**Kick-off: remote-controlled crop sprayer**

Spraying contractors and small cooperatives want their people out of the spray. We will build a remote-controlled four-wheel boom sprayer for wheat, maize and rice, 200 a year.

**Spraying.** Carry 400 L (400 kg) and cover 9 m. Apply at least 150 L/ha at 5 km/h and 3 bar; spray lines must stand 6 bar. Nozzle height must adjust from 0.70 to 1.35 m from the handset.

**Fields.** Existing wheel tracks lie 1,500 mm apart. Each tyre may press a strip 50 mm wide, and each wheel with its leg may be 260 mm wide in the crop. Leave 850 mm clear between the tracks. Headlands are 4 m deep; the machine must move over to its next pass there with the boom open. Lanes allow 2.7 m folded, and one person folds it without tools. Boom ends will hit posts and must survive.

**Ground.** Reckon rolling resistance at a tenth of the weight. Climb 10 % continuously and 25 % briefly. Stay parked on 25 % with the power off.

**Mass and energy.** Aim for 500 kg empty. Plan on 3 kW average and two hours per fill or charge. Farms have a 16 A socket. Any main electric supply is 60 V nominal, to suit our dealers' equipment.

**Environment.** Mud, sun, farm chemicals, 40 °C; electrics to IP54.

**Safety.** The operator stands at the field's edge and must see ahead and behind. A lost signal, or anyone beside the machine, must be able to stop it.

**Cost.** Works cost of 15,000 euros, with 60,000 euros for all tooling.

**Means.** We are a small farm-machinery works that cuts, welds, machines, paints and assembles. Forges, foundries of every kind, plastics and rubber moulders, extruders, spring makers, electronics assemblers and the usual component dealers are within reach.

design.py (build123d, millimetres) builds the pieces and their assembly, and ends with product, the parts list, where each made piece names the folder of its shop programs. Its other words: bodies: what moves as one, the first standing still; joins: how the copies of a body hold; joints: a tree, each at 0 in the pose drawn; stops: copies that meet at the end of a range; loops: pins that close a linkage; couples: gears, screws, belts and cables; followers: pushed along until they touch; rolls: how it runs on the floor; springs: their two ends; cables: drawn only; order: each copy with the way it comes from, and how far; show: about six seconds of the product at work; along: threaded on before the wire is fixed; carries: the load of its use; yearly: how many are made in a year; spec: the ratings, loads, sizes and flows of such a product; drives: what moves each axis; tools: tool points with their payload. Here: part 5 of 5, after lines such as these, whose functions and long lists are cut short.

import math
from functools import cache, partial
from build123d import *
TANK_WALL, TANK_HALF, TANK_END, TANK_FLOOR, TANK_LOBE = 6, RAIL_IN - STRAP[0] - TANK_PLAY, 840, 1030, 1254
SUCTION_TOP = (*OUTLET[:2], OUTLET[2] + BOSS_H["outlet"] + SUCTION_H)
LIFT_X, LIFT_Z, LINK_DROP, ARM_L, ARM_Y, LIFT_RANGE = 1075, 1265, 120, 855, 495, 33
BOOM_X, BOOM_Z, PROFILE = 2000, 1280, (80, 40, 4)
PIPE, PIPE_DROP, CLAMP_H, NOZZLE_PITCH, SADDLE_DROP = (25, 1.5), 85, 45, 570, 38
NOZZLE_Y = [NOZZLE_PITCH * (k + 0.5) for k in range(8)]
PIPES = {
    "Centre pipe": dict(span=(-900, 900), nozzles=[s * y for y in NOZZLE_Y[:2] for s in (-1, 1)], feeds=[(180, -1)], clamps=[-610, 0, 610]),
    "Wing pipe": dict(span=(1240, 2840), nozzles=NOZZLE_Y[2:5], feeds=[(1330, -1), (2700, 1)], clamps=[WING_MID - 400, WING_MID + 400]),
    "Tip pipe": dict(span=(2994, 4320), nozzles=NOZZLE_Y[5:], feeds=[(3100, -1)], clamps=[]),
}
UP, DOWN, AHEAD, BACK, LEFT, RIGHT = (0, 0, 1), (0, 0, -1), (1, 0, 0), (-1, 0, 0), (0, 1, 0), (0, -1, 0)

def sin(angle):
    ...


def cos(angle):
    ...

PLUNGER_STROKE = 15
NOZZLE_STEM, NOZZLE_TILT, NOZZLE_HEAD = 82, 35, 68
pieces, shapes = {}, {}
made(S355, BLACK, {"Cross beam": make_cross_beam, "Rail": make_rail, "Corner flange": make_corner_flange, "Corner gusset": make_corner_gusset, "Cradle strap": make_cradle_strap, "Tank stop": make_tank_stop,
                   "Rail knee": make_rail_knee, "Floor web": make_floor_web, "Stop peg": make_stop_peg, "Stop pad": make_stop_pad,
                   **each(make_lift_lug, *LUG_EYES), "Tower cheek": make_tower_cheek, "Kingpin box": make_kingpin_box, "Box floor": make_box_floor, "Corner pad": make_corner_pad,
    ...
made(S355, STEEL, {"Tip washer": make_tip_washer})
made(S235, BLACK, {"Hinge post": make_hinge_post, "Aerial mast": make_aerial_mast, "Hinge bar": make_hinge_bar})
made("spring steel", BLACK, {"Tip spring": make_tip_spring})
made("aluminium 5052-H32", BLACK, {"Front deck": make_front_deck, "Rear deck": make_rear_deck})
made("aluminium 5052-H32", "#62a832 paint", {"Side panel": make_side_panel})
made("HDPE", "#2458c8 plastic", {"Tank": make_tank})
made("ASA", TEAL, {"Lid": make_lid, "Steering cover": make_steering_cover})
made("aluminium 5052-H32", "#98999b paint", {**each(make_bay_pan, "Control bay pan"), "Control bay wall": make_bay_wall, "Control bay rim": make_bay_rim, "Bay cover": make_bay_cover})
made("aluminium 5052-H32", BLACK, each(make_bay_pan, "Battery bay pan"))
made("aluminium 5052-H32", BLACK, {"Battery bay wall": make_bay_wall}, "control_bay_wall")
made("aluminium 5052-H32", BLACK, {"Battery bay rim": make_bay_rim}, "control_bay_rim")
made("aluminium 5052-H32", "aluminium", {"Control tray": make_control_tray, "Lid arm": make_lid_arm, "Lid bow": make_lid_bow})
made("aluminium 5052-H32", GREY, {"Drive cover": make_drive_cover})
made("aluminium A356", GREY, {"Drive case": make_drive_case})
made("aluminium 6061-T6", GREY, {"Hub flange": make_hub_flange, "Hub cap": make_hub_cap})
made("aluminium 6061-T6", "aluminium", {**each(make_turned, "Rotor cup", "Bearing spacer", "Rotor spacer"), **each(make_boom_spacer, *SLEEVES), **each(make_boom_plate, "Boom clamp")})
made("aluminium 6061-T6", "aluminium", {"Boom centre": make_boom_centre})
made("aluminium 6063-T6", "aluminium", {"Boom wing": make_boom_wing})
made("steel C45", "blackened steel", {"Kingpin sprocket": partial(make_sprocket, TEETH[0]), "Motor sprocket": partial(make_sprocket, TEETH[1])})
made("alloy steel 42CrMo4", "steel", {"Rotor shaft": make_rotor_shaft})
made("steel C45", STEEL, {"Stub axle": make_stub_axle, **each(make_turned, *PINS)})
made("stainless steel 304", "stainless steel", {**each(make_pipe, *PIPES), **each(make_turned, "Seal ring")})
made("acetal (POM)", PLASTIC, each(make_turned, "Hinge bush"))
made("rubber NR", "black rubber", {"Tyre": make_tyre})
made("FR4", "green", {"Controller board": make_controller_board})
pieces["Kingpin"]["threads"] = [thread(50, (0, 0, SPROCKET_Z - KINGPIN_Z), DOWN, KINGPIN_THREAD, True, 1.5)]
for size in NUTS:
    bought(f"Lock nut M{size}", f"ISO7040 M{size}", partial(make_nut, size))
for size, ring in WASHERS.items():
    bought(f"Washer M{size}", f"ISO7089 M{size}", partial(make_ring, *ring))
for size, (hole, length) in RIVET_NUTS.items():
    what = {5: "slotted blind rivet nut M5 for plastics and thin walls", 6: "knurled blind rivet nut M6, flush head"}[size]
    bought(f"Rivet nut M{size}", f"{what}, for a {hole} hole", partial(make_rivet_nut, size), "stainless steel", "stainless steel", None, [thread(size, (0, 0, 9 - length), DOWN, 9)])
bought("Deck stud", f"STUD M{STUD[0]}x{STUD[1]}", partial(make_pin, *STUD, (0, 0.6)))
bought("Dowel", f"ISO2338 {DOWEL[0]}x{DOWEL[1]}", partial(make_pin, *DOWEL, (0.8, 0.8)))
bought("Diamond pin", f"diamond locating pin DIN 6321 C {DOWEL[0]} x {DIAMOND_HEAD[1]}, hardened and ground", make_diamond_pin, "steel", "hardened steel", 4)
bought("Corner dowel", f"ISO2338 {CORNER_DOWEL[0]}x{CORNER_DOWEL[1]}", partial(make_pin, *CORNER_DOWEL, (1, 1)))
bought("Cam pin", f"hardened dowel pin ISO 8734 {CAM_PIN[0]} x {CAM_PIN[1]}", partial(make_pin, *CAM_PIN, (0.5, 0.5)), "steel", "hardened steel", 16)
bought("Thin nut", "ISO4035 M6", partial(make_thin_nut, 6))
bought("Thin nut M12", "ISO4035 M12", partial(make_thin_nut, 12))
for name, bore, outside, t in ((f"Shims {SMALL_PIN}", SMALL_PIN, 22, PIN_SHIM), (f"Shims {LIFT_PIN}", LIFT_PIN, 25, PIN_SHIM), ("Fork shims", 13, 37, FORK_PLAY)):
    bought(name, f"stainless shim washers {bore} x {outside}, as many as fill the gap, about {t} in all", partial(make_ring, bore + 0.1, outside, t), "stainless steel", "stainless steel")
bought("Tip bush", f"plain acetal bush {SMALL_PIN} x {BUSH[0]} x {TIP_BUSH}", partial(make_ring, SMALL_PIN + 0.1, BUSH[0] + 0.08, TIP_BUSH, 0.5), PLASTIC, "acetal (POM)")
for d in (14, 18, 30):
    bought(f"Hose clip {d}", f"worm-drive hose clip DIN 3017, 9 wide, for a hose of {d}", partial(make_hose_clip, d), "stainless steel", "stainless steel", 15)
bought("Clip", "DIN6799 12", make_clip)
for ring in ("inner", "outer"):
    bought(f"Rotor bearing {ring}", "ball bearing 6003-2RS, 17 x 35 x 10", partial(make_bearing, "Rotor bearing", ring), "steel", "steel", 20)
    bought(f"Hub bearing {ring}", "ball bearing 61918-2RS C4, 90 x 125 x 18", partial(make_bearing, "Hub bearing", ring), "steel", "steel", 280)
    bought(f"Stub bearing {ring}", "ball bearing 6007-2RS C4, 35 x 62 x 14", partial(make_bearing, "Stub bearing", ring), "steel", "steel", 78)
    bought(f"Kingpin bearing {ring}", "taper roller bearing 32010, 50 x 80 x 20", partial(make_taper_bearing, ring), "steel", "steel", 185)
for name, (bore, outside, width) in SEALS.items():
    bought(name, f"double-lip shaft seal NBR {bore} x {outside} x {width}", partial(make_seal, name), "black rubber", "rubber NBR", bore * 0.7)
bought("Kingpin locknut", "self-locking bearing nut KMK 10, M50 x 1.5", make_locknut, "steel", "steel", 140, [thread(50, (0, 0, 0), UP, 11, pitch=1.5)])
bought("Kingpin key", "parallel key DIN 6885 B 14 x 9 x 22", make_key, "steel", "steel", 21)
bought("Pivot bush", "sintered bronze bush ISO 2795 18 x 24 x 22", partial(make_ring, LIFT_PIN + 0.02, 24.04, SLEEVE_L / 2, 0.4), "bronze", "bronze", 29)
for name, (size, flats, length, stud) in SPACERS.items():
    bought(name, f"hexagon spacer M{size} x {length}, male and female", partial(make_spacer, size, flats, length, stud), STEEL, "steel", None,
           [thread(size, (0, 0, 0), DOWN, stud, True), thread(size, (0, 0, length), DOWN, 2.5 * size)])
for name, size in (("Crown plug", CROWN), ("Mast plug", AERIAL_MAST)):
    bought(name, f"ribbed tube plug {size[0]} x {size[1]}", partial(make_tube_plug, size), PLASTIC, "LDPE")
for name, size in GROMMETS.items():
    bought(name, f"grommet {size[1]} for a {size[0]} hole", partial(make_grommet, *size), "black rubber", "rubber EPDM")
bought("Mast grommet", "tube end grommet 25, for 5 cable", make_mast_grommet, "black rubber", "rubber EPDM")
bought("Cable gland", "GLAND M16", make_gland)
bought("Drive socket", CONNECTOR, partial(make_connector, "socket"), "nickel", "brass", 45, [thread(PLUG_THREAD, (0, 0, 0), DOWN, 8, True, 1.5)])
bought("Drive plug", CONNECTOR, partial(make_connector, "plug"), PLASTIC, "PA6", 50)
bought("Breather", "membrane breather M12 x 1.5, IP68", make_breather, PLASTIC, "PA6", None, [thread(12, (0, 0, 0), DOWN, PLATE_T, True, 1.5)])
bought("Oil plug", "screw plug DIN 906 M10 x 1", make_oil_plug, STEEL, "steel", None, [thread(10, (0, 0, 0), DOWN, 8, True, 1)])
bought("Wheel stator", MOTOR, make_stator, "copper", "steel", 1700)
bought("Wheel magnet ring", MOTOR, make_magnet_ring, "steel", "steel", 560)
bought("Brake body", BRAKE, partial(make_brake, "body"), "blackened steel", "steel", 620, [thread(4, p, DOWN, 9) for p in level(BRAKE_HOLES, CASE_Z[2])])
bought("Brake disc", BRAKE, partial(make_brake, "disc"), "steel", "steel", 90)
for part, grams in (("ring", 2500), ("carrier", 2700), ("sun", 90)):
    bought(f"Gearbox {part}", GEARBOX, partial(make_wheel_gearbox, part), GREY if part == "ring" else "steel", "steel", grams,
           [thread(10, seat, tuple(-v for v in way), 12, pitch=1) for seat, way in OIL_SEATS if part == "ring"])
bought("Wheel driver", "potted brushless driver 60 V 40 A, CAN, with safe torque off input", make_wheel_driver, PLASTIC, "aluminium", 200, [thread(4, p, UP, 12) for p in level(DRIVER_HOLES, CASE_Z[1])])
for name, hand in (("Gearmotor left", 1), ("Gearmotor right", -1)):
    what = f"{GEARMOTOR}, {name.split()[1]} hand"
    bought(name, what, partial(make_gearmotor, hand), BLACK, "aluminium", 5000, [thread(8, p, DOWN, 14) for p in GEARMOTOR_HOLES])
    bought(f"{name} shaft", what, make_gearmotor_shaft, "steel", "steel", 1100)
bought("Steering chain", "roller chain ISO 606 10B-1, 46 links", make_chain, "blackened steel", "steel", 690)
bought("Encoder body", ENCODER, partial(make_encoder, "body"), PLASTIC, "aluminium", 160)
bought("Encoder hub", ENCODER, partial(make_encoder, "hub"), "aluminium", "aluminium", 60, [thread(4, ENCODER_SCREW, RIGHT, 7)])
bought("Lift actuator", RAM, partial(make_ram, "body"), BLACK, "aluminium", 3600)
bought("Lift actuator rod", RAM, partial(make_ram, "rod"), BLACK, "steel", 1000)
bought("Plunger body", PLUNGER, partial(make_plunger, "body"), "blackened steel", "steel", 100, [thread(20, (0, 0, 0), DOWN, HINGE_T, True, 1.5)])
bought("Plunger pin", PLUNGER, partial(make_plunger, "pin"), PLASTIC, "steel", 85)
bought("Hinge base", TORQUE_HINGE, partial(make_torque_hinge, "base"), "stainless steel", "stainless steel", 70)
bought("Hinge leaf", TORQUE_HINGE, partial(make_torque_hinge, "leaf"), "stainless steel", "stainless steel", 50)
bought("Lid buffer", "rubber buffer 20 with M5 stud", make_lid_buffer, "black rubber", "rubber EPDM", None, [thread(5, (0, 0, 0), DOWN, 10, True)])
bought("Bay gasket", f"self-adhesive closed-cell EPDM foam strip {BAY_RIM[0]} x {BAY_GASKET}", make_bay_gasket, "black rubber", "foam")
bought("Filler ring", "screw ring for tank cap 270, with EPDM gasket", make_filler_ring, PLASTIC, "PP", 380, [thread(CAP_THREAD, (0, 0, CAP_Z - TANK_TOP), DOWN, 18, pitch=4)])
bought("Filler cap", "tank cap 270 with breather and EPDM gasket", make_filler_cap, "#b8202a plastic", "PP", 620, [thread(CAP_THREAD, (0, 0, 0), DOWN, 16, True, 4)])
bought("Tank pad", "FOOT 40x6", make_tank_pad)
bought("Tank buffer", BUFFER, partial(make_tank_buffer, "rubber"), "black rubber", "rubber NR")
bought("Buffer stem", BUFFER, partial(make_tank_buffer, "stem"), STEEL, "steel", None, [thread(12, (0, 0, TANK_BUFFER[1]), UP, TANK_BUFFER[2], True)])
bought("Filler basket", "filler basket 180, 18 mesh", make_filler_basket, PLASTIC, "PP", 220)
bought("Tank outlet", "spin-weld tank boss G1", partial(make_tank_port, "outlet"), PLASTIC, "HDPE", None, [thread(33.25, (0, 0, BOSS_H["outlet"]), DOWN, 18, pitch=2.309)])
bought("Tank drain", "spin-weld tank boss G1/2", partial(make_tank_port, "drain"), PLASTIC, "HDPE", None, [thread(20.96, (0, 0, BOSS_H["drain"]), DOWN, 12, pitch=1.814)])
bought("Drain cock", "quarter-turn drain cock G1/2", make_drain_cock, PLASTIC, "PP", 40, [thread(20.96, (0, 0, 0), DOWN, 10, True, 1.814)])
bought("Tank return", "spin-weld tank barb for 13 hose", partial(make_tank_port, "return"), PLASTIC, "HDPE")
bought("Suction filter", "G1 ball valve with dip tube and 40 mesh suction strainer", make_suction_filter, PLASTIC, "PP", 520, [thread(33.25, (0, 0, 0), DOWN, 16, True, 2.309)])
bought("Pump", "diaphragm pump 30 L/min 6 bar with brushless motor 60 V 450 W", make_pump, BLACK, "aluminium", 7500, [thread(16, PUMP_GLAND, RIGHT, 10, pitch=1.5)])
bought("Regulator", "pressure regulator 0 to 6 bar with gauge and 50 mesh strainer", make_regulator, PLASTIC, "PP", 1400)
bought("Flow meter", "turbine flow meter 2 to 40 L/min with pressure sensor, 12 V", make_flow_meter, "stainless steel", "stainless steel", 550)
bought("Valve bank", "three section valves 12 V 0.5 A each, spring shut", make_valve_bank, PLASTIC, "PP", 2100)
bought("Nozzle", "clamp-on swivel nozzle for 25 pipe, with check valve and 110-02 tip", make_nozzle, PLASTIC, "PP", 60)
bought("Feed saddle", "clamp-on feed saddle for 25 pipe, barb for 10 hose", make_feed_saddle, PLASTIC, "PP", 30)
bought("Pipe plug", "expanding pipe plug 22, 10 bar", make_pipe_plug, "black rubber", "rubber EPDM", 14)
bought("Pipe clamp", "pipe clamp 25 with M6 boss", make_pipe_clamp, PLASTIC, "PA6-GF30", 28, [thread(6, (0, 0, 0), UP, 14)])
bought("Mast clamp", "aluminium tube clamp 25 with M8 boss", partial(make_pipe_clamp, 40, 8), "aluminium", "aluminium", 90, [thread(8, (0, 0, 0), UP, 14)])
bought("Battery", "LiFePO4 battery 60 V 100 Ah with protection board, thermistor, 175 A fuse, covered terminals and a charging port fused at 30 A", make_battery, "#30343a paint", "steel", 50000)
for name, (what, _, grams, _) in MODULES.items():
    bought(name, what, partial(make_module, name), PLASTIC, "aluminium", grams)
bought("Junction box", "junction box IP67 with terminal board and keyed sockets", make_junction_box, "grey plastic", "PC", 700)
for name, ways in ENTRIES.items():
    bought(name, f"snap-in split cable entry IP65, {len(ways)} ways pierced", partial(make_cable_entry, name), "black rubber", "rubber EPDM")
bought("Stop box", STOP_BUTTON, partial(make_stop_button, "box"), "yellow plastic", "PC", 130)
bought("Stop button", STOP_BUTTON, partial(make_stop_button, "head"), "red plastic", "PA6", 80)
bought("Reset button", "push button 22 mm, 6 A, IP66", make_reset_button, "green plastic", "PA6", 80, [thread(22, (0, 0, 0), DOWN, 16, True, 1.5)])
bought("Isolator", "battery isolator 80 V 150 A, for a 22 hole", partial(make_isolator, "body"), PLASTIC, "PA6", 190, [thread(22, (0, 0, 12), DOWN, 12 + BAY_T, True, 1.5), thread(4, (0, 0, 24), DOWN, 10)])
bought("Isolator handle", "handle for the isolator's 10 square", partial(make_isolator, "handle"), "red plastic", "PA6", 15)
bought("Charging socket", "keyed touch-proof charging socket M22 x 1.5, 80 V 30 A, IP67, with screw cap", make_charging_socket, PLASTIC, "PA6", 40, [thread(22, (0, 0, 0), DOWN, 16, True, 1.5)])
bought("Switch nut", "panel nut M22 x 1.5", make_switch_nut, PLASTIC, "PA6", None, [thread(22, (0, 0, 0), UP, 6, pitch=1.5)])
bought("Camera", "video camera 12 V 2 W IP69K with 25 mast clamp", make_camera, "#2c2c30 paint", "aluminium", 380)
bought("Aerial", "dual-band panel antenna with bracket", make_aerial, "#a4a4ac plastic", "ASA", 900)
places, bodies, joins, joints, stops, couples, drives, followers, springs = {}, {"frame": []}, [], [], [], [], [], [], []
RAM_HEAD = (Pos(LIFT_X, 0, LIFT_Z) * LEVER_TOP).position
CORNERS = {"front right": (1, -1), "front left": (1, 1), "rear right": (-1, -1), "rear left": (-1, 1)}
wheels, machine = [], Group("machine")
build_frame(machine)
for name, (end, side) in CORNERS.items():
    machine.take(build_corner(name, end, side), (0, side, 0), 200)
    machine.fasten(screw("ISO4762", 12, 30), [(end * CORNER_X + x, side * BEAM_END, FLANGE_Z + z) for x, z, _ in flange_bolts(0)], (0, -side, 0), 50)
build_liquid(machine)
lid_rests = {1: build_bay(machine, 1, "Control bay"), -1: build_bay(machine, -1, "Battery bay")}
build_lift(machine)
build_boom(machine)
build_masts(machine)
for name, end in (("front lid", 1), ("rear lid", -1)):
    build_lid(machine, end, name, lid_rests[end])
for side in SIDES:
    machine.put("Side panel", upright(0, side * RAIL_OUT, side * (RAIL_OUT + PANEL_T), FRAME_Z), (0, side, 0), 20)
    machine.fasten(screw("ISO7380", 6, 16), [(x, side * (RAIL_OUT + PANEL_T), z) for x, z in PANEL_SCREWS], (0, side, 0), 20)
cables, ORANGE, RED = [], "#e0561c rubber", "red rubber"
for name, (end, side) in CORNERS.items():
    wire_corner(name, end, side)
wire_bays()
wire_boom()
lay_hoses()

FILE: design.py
def copies(piece):
    shape = shapes[piece]()
    return [place * shape for place in places[piece]]


if __name__ == "__main__":
    assembly = Compound(children=[
        *copies("Cross beam"),  # Cross beam
        *copies("Rail"),  # Rail
        *copies("Corner flange"),  # Corner flange
        *copies("Corner gusset"),  # Corner gusset
        *copies("Rail knee"),  # Rail knee
        *copies("Tank stop"),  # Tank stop
        *copies("Cradle strap"),  # Cradle strap
        *copies("Hinge post"),  # Hinge post
        *copies("Lift lug"),  # Lift lug
        *copies("Link lug"),  # Link lug
        *copies("Tower cheek"),  # Tower cheek
        *copies("Ram boss"),  # Ram boss
        *copies("Mast bracket"),  # Mast bracket
        *copies("Aerial mast"),  # Aerial mast
        *copies("Mast plug"),  # Mast plug
        *copies("Rivet nut M6"),  # Rivet nut M6
        *copies("Kingpin box"),  # Kingpin box
        *copies("Box floor"),  # Box floor
        *copies("Chain case floor"),  # Chain case floor
        *copies("Corner pad"),  # Corner pad
        *copies("Bearing boss"),  # Bearing boss
        *copies("Head boss"),  # Head boss
        *copies("Stop peg"),  # Stop peg
        *copies("Floor web"),  # Floor web
        *copies("Jack lug"),  # Jack lug
        *copies("Corner dowel"),  # Corner dowel
        *copies("Drive grommet"),  # Drive grommet
        *copies("Encoder grommet"),  # Encoder grommet
        *copies("Kingpin bearing inner"),  # Kingpin bearing inner
        *copies("Kingpin bearing outer"),  # Kingpin bearing outer
        *copies("Kingpin seal"),  # Kingpin seal
        *copies("Crown"),  # Crown
        *copies("Kingpin"),  # Kingpin
        *copies("Outer tine"),  # Outer tine
        *copies("Inner tine"),  # Inner tine
        *copies("Crown grommet"),  # Crown grommet
        *copies("Crown plug"),  # Crown plug
        *copies("Kingpin locknut"),  # Kingpin locknut
        *copies("Gearmotor right"),  # Gearmotor right
        *copies("Gearmotor right shaft"),  # Gearmotor right shaft
        *copies("Washer M8"),  # Washer M8
        *copies("Bolt M8x20"),  # Bolt M8x20
        *copies("Thin nut"),  # Thin nut
        *copies("Bolt M6x25"),  # Bolt M6x25
        *copies("Kingpin key"),  # Kingpin key
        *copies("Kingpin sprocket"),  # Kingpin sprocket
        *copies("Set screw M8x10"),  # Set screw M8x10
        *copies("Motor sprocket"),  # Motor sprocket
        *copies("Steering chain"),  # Steering chain
        *copies("Encoder spacer"),  # Encoder spacer
        *copies("Encoder body"),  # Encoder body
        *copies("Encoder hub"),  # Encoder hub
        *copies("Set screw M4x8"),  # Set screw M4x8
        *copies("Cap screw M6x12"),  # Cap screw M6x12
        *copies("Cover spacer"),  # Cover spacer
        *copies("Steering cover"),  # Steering cover
        *copies("Washer M6"),  # Washer M6
        *copies("Button screw M6x12"),  # Button screw M6x12
        *copies("Drive case"),  # Drive case
        *copies("Rotor shaft"),  # Rotor shaft
        *copies("Rotor bearing inner"),  # Rotor bearing inner
        *copies("Rotor bearing outer"),  # Rotor bearing outer
        *copies("Rotor spacer"),  # Rotor spacer
        *copies("Bearing spacer"),  # Bearing spacer
        *copies("Rotor seal"),  # Rotor seal
        *copies("Wheel stator"),  # Wheel stator
        *copies("Rotor cup"),  # Rotor cup
        *copies("Wheel magnet ring"),  # Wheel magnet ring
        *copies("Wheel driver"),  # Wheel driver
        *copies("Cap screw M4x16"),  # Cap screw M4x16
        *copies("Drive socket"),  # Drive socket
        *copies("Drive plug"),  # Drive plug
        *copies("Seal ring"),  # Seal ring
        *copies("Dowel"),  # Dowel
        *copies("Diamond pin"),  # Diamond pin
        *copies("Hub flange"),  # Hub flange
        *copies("Hub bearing inner"),  # Hub bearing inner
        *copies("Hub bearing outer"),  # Hub bearing outer
        *copies("Hub seal"),  # Hub seal
        *copies("Gearbox ring"),  # Gearbox ring
        *copies("Gearbox carrier"),  # Gearbox carrier
        *copies("Gearbox sun"),  # Gearbox sun
        *copies("Cap screw M10x40"),  # Cap screw M10x40
        *copies("Hub cap"),  # Hub cap
        *copies("Stub bearing inner"),  # Stub bearing inner
        *copies("Stub bearing outer"),  # Stub bearing outer
        *copies("Stub axle"),  # Stub axle
        *copies("Stub seal"),  # Stub seal
        *copies("Cap screw M6x65"),  # Cap screw M6x65
        *copies("Oil plug"),  # Oil plug
        *copies("Drive cover"),  # Drive cover
        *copies("Brake body"),  # Brake body
        *copies("Brake disc"),  # Brake disc
        *copies("Countersunk screw M4x12"),  # Countersunk screw M4x12
        *copies("Button screw M6x6"),  # Button screw M6x6
        *copies("Breather"),  # Breather
        *copies("Cap screw M6x20"),  # Cap screw M6x20
        *copies("Wheel ring"),  # Wheel ring
        *copies("Spoke"),  # Spoke
        *copies("Rim"),  # Rim
        *copies("Tyre"),  # Tyre
        *copies("Cap screw M10x25"),  # Cap screw M10x25
        *copies("Fork shims"),  # Fork shims
        *copies("Cap screw M12x30"),  # Cap screw M12x30
        *copies("Cap screw M12x20"),  # Cap screw M12x20
        *copies("Gearmotor left"),  # Gearmotor left
        *copies("Gearmotor left shaft"),  # Gearmotor left shaft
        *copies("Stop pad"),  # Stop pad
        *copies("Stop box"),  # Stop box
        *copies("Stop button"),  # Stop button
        *copies("Button screw M5x10"),  # Button screw M5x10
        *copies("Tank"),  # Tank
        *copies("Tank return"),  # Tank return
        *copies("Tank outlet"),  # Tank outlet
        *copies("Tank drain"),  # Tank drain
        *copies("Hose clip 18"),  # Hose clip 18
        *copies("Suction filter"),  # Suction filter
        *copies("Hose clip 30"),  # Hose clip 30
        *copies("Drain cock"),  # Drain cock
        *copies("Rivet nut M5"),  # Rivet nut M5
        *copies("Filler ring"),  # Filler ring
        *copies("Button screw M5x20"),  # Button screw M5x20
        *copies("Filler basket"),  # Filler basket
        *copies("Filler cap"),  # Filler cap
        *copies("Tank buffer"),  # Tank buffer
        *copies("Buffer stem"),  # Buffer stem
        *copies("Thin nut M12"),  # Thin nut M12
        *copies("Front deck"),  # Front deck
        *copies("Deck stud"),  # Deck stud
        *copies("Tank pad"),  # Tank pad
        *copies("Cap screw M6x16"),  # Cap screw M6x16
        *copies("Flow meter"),  # Flow meter
        *copies("Lock nut M6"),  # Lock nut M6
        *copies("Valve bank"),  # Valve bank
        *copies("Hose clip 14"),  # Hose clip 14
        *copies("Rear deck"),  # Rear deck
        *copies("Suction grommet"),  # Suction grommet
        *copies("Return grommet"),  # Return grommet
        *copies("Pump"),  # Pump
        *copies("Regulator"),  # Regulator
        *copies("Junction box"),  # Junction box
        *copies("Cable gland"),  # Cable gland
        *copies("Control bay pan"),  # Control bay pan
        *copies("Control bay wall"),  # Control bay wall
        *copies("Control bay rim"),  # Control bay rim
        *copies("Supply entry"),  # Supply entry
        *copies("Cable entry"),  # Cable entry
        *copies("Bay gasket"),  # Bay gasket
        *copies("Control tray"),  # Control tray
        *copies("Steering driver"),  # Steering driver
        *copies("Lift driver"),  # Lift driver
        *copies("Pump driver"),  # Pump driver
        *copies("Main fuse"),  # Main fuse
        *copies("Contactor"),  # Contactor
        *copies("Distribution block"),  # Distribution block
        *copies("Brake chopper"),  # Brake chopper
        *copies("Stop relay"),  # Stop relay
        *copies("Lift converter"),  # Lift converter
        *copies("Control converter"),  # Control converter
        *copies("Radio receiver"),  # Radio receiver
        *copies("Video transmitter"),  # Video transmitter
        *copies("Cap screw M4x8"),  # Cap screw M4x8
        *copies("Board spacer"),  # Board spacer
        *copies("Controller board"),  # Controller board
        *copies("Cap screw M3x6"),  # Cap screw M3x6
        *copies("Reset button"),  # Reset button
        *copies("Switch nut"),  # Switch nut
        *copies("Bay cover"),  # Bay cover
        *copies("Lid buffer"),  # Lid buffer
        *copies("Battery bay pan"),  # Battery bay pan
        *copies("Battery bay wall"),  # Battery bay wall
        *copies("Battery bay rim"),  # Battery bay rim
        *copies("Battery entry"),  # Battery entry
        *copies("Blank entry"),  # Blank entry
        *copies("Battery"),  # Battery
        *copies("Isolator"),  # Isolator
        *copies("Isolator handle"),  # Isolator handle
        *copies("Cap screw M4x20"),  # Cap screw M4x20
        *copies("Charging socket"),  # Charging socket
        *copies("Level link"),  # Level link
        *copies("Pivot sleeve"),  # Pivot sleeve
        *copies("Pivot bush"),  # Pivot bush
        *copies("Lift pin"),  # Lift pin
        *copies("Shims 18"),  # Shims 18
        *copies("Clip"),  # Clip
        *copies("Lift spine"),  # Lift spine
        *copies("Lever crossbar"),  # Lever crossbar
        *copies("Lift crossbar"),  # Lift crossbar
        *copies("Lift arm"),  # Lift arm
        *copies("Lift lever"),  # Lift lever
        *copies("Lever ear"),  # Lever ear
        *copies("Lever brace"),  # Lever brace
        *copies("Lift actuator"),  # Lift actuator
        *copies("Lift actuator rod"),  # Lift actuator rod
        *copies("Ram foot pin"),  # Ram foot pin
        *copies("Shims 16"),  # Shims 16
        *copies("Ram eye pin"),  # Ram eye pin
        *copies("Boom centre"),  # Boom centre
        *copies("Boom spacer"),  # Boom spacer
        *copies("Boom plate"),  # Boom plate
        *copies("Arm ear"),  # Arm ear
        *copies("Button screw M8x50"),  # Button screw M8x50
        *copies("Clamp spacer"),  # Clamp spacer
        *copies("Boom clamp"),  # Boom clamp
        *copies("Link plate"),  # Link plate
        *copies("Link ear"),  # Link ear
        *copies("Button screw M10x60"),  # Button screw M10x60
        *copies("Hinge socket"),  # Hinge socket
        *copies("Hinge ear"),  # Hinge ear
        *copies("Centre spacer"),  # Centre spacer
        *copies("Socket spacer"),  # Socket spacer
        *copies("Button screw M8x60"),  # Button screw M8x60
        *copies("Lock nut M8"),  # Lock nut M8
        *copies("Centre pipe"),  # Centre pipe
        *copies("Nozzle"),  # Nozzle
        *copies("Pipe clamp"),  # Pipe clamp
        *copies("Feed saddle"),  # Feed saddle
        *copies("Pipe plug"),  # Pipe plug
        *copies("Wing knuckle"),  # Wing knuckle
        *copies("Hinge bush"),  # Hinge bush
        *copies("Wing end plate"),  # Wing end plate
        *copies("Tip barrel"),  # Tip barrel
        *copies("Tip bush"),  # Tip bush
        *copies("Boom wing"),  # Boom wing
        *copies("Wing pipe"),  # Wing pipe
        *copies("Tip arm"),  # Tip arm
        *copies("Tip holder"),  # Tip holder
        *copies("Tip pin"),  # Tip pin
        *copies("Cam pin"),  # Cam pin
        *copies("Tip pipe"),  # Tip pipe
        *copies("Set screw M6x8"),  # Set screw M6x8
        *copies("Tip spring"),  # Tip spring
        *copies("Tip washer"),  # Tip washer
        *copies("Lock nut M12"),  # Lock nut M12
        *copies("Wing pin"),  # Wing pin
        *copies("Plunger body"),  # Plunger body
        *copies("Plunger pin"),  # Plunger pin
        *copies("Camera mast"),  # Camera mast
        *copies("Mast clamp"),  # Mast clamp
        *copies("Camera"),  # Camera
        *copies("Mast grommet"),  # Mast grommet
        *copies("Cap screw M8x20"),  # Cap screw M8x20
        *copies("Aerial"),  # Aerial
        *copies("Hinge bar"),  # Hinge bar
        *copies("Hinge base"),  # Hinge base
        *copies("Hinge leaf"),  # Hinge leaf
        *copies("Lid"),  # Lid
        *copies("Lid arm"),  # Lid arm
        *copies("Lid bow"),  # Lid bow
        *copies("Button screw M5x16"),  # Button screw M5x16
        *copies("Washer M5"),  # Washer M5
        *copies("Lock nut M5"),  # Lock nut M5
        *copies("Side panel"),  # Side panel
        *copies("Button screw M6x16"),  # Button screw M6x16
    ])

product = {
    "name": "Remote-controlled four-wheel crop sprayer",
    "yearly": 200,
    "pieces": pieces,
    "bodies": bodies,
    "joins": joins,
    "joints": joints,
    "stops": stops,
    "loops": [{"between": ["level link", "boom"], "at": [LIFT_X + ARM_L, 0, LIFT_Z - LINK_DROP], "axis": list(RIGHT)},
              {"between": ["actuator rod", "lift frame"], "at": list(RAM_HEAD), "axis": list(RIGHT)}],
    "couples": couples,
    "followers": followers,
    "springs": springs,
    "drives": drives,
    "rolls": {"along": list(AHEAD), "wheels": wheels},
    "tools": [{"on": "Tank-1", "at": [0, 0, TANK_LOBE], "payload_kg": 400}],
    "carries": [{"on": ["Tank-1"], "newtons": 4000}],
    "cables": cables,
    "order": machine.steps,
    "show": [
        {"move": {"lift": -25, "roll": -600}, "seconds": 1.5},
        {"move": {"roll": -1800}, "seconds": 1.5, "steady": True},
        {"move": {"lift": 25, **{f"{name} steer": 30 * end for name, (end, _) in CORNERS.items()}}, "seconds": 1.5},
        {"move": {"lift": 0, **{f"{name} steer": 0 for name in CORNERS}, "left tip.turn": 180, "right tip.turn": 180}, "seconds": 1.5},
        {"move": {"left latch": PLUNGER_STROKE, "right latch": PLUNGER_STROKE}, "seconds": 0.3},
        {"move": {"left wing": 90, "right wing": 90}, "seconds": 1.2},
    ],
    "spec": {
        "grams": 500000,
        "volts": 60, "watts": 3000, "run_hours": 2,
        "ip": 54,
        "loads": [{"in": "Tank-1", "bar": 0.06}, *({"in": f"{pipe}-1", "bar": 6} for pipe in PIPES)],  # the tank breathes through its cap
        "flows": [{"of": "water", "bar": 0.06, "in": [0, 0, TANK_LOBE], "out": [*SUCTION_TOP[:2], SUCTION_TOP[2] - 5], "bore": 20},
                  {"of": "water", "bar": 3, "in": [BOOM_X, PIPES["Centre pipe"]["feeds"][0][0] - 40, BOOM_Z - PIPE_DROP - SADDLE_DROP],
                   "out": [BOOM_X + (NOZZLE_HEAD - 6) * sin(NOZZLE_TILT), NOZZLE_Y[0], BOOM_Z - PIPE_DROP - NOZZLE_STEM + 10 - (NOZZLE_HEAD - 6) * cos(NOZZLE_TILT)], "bore": 5}],
    },
}
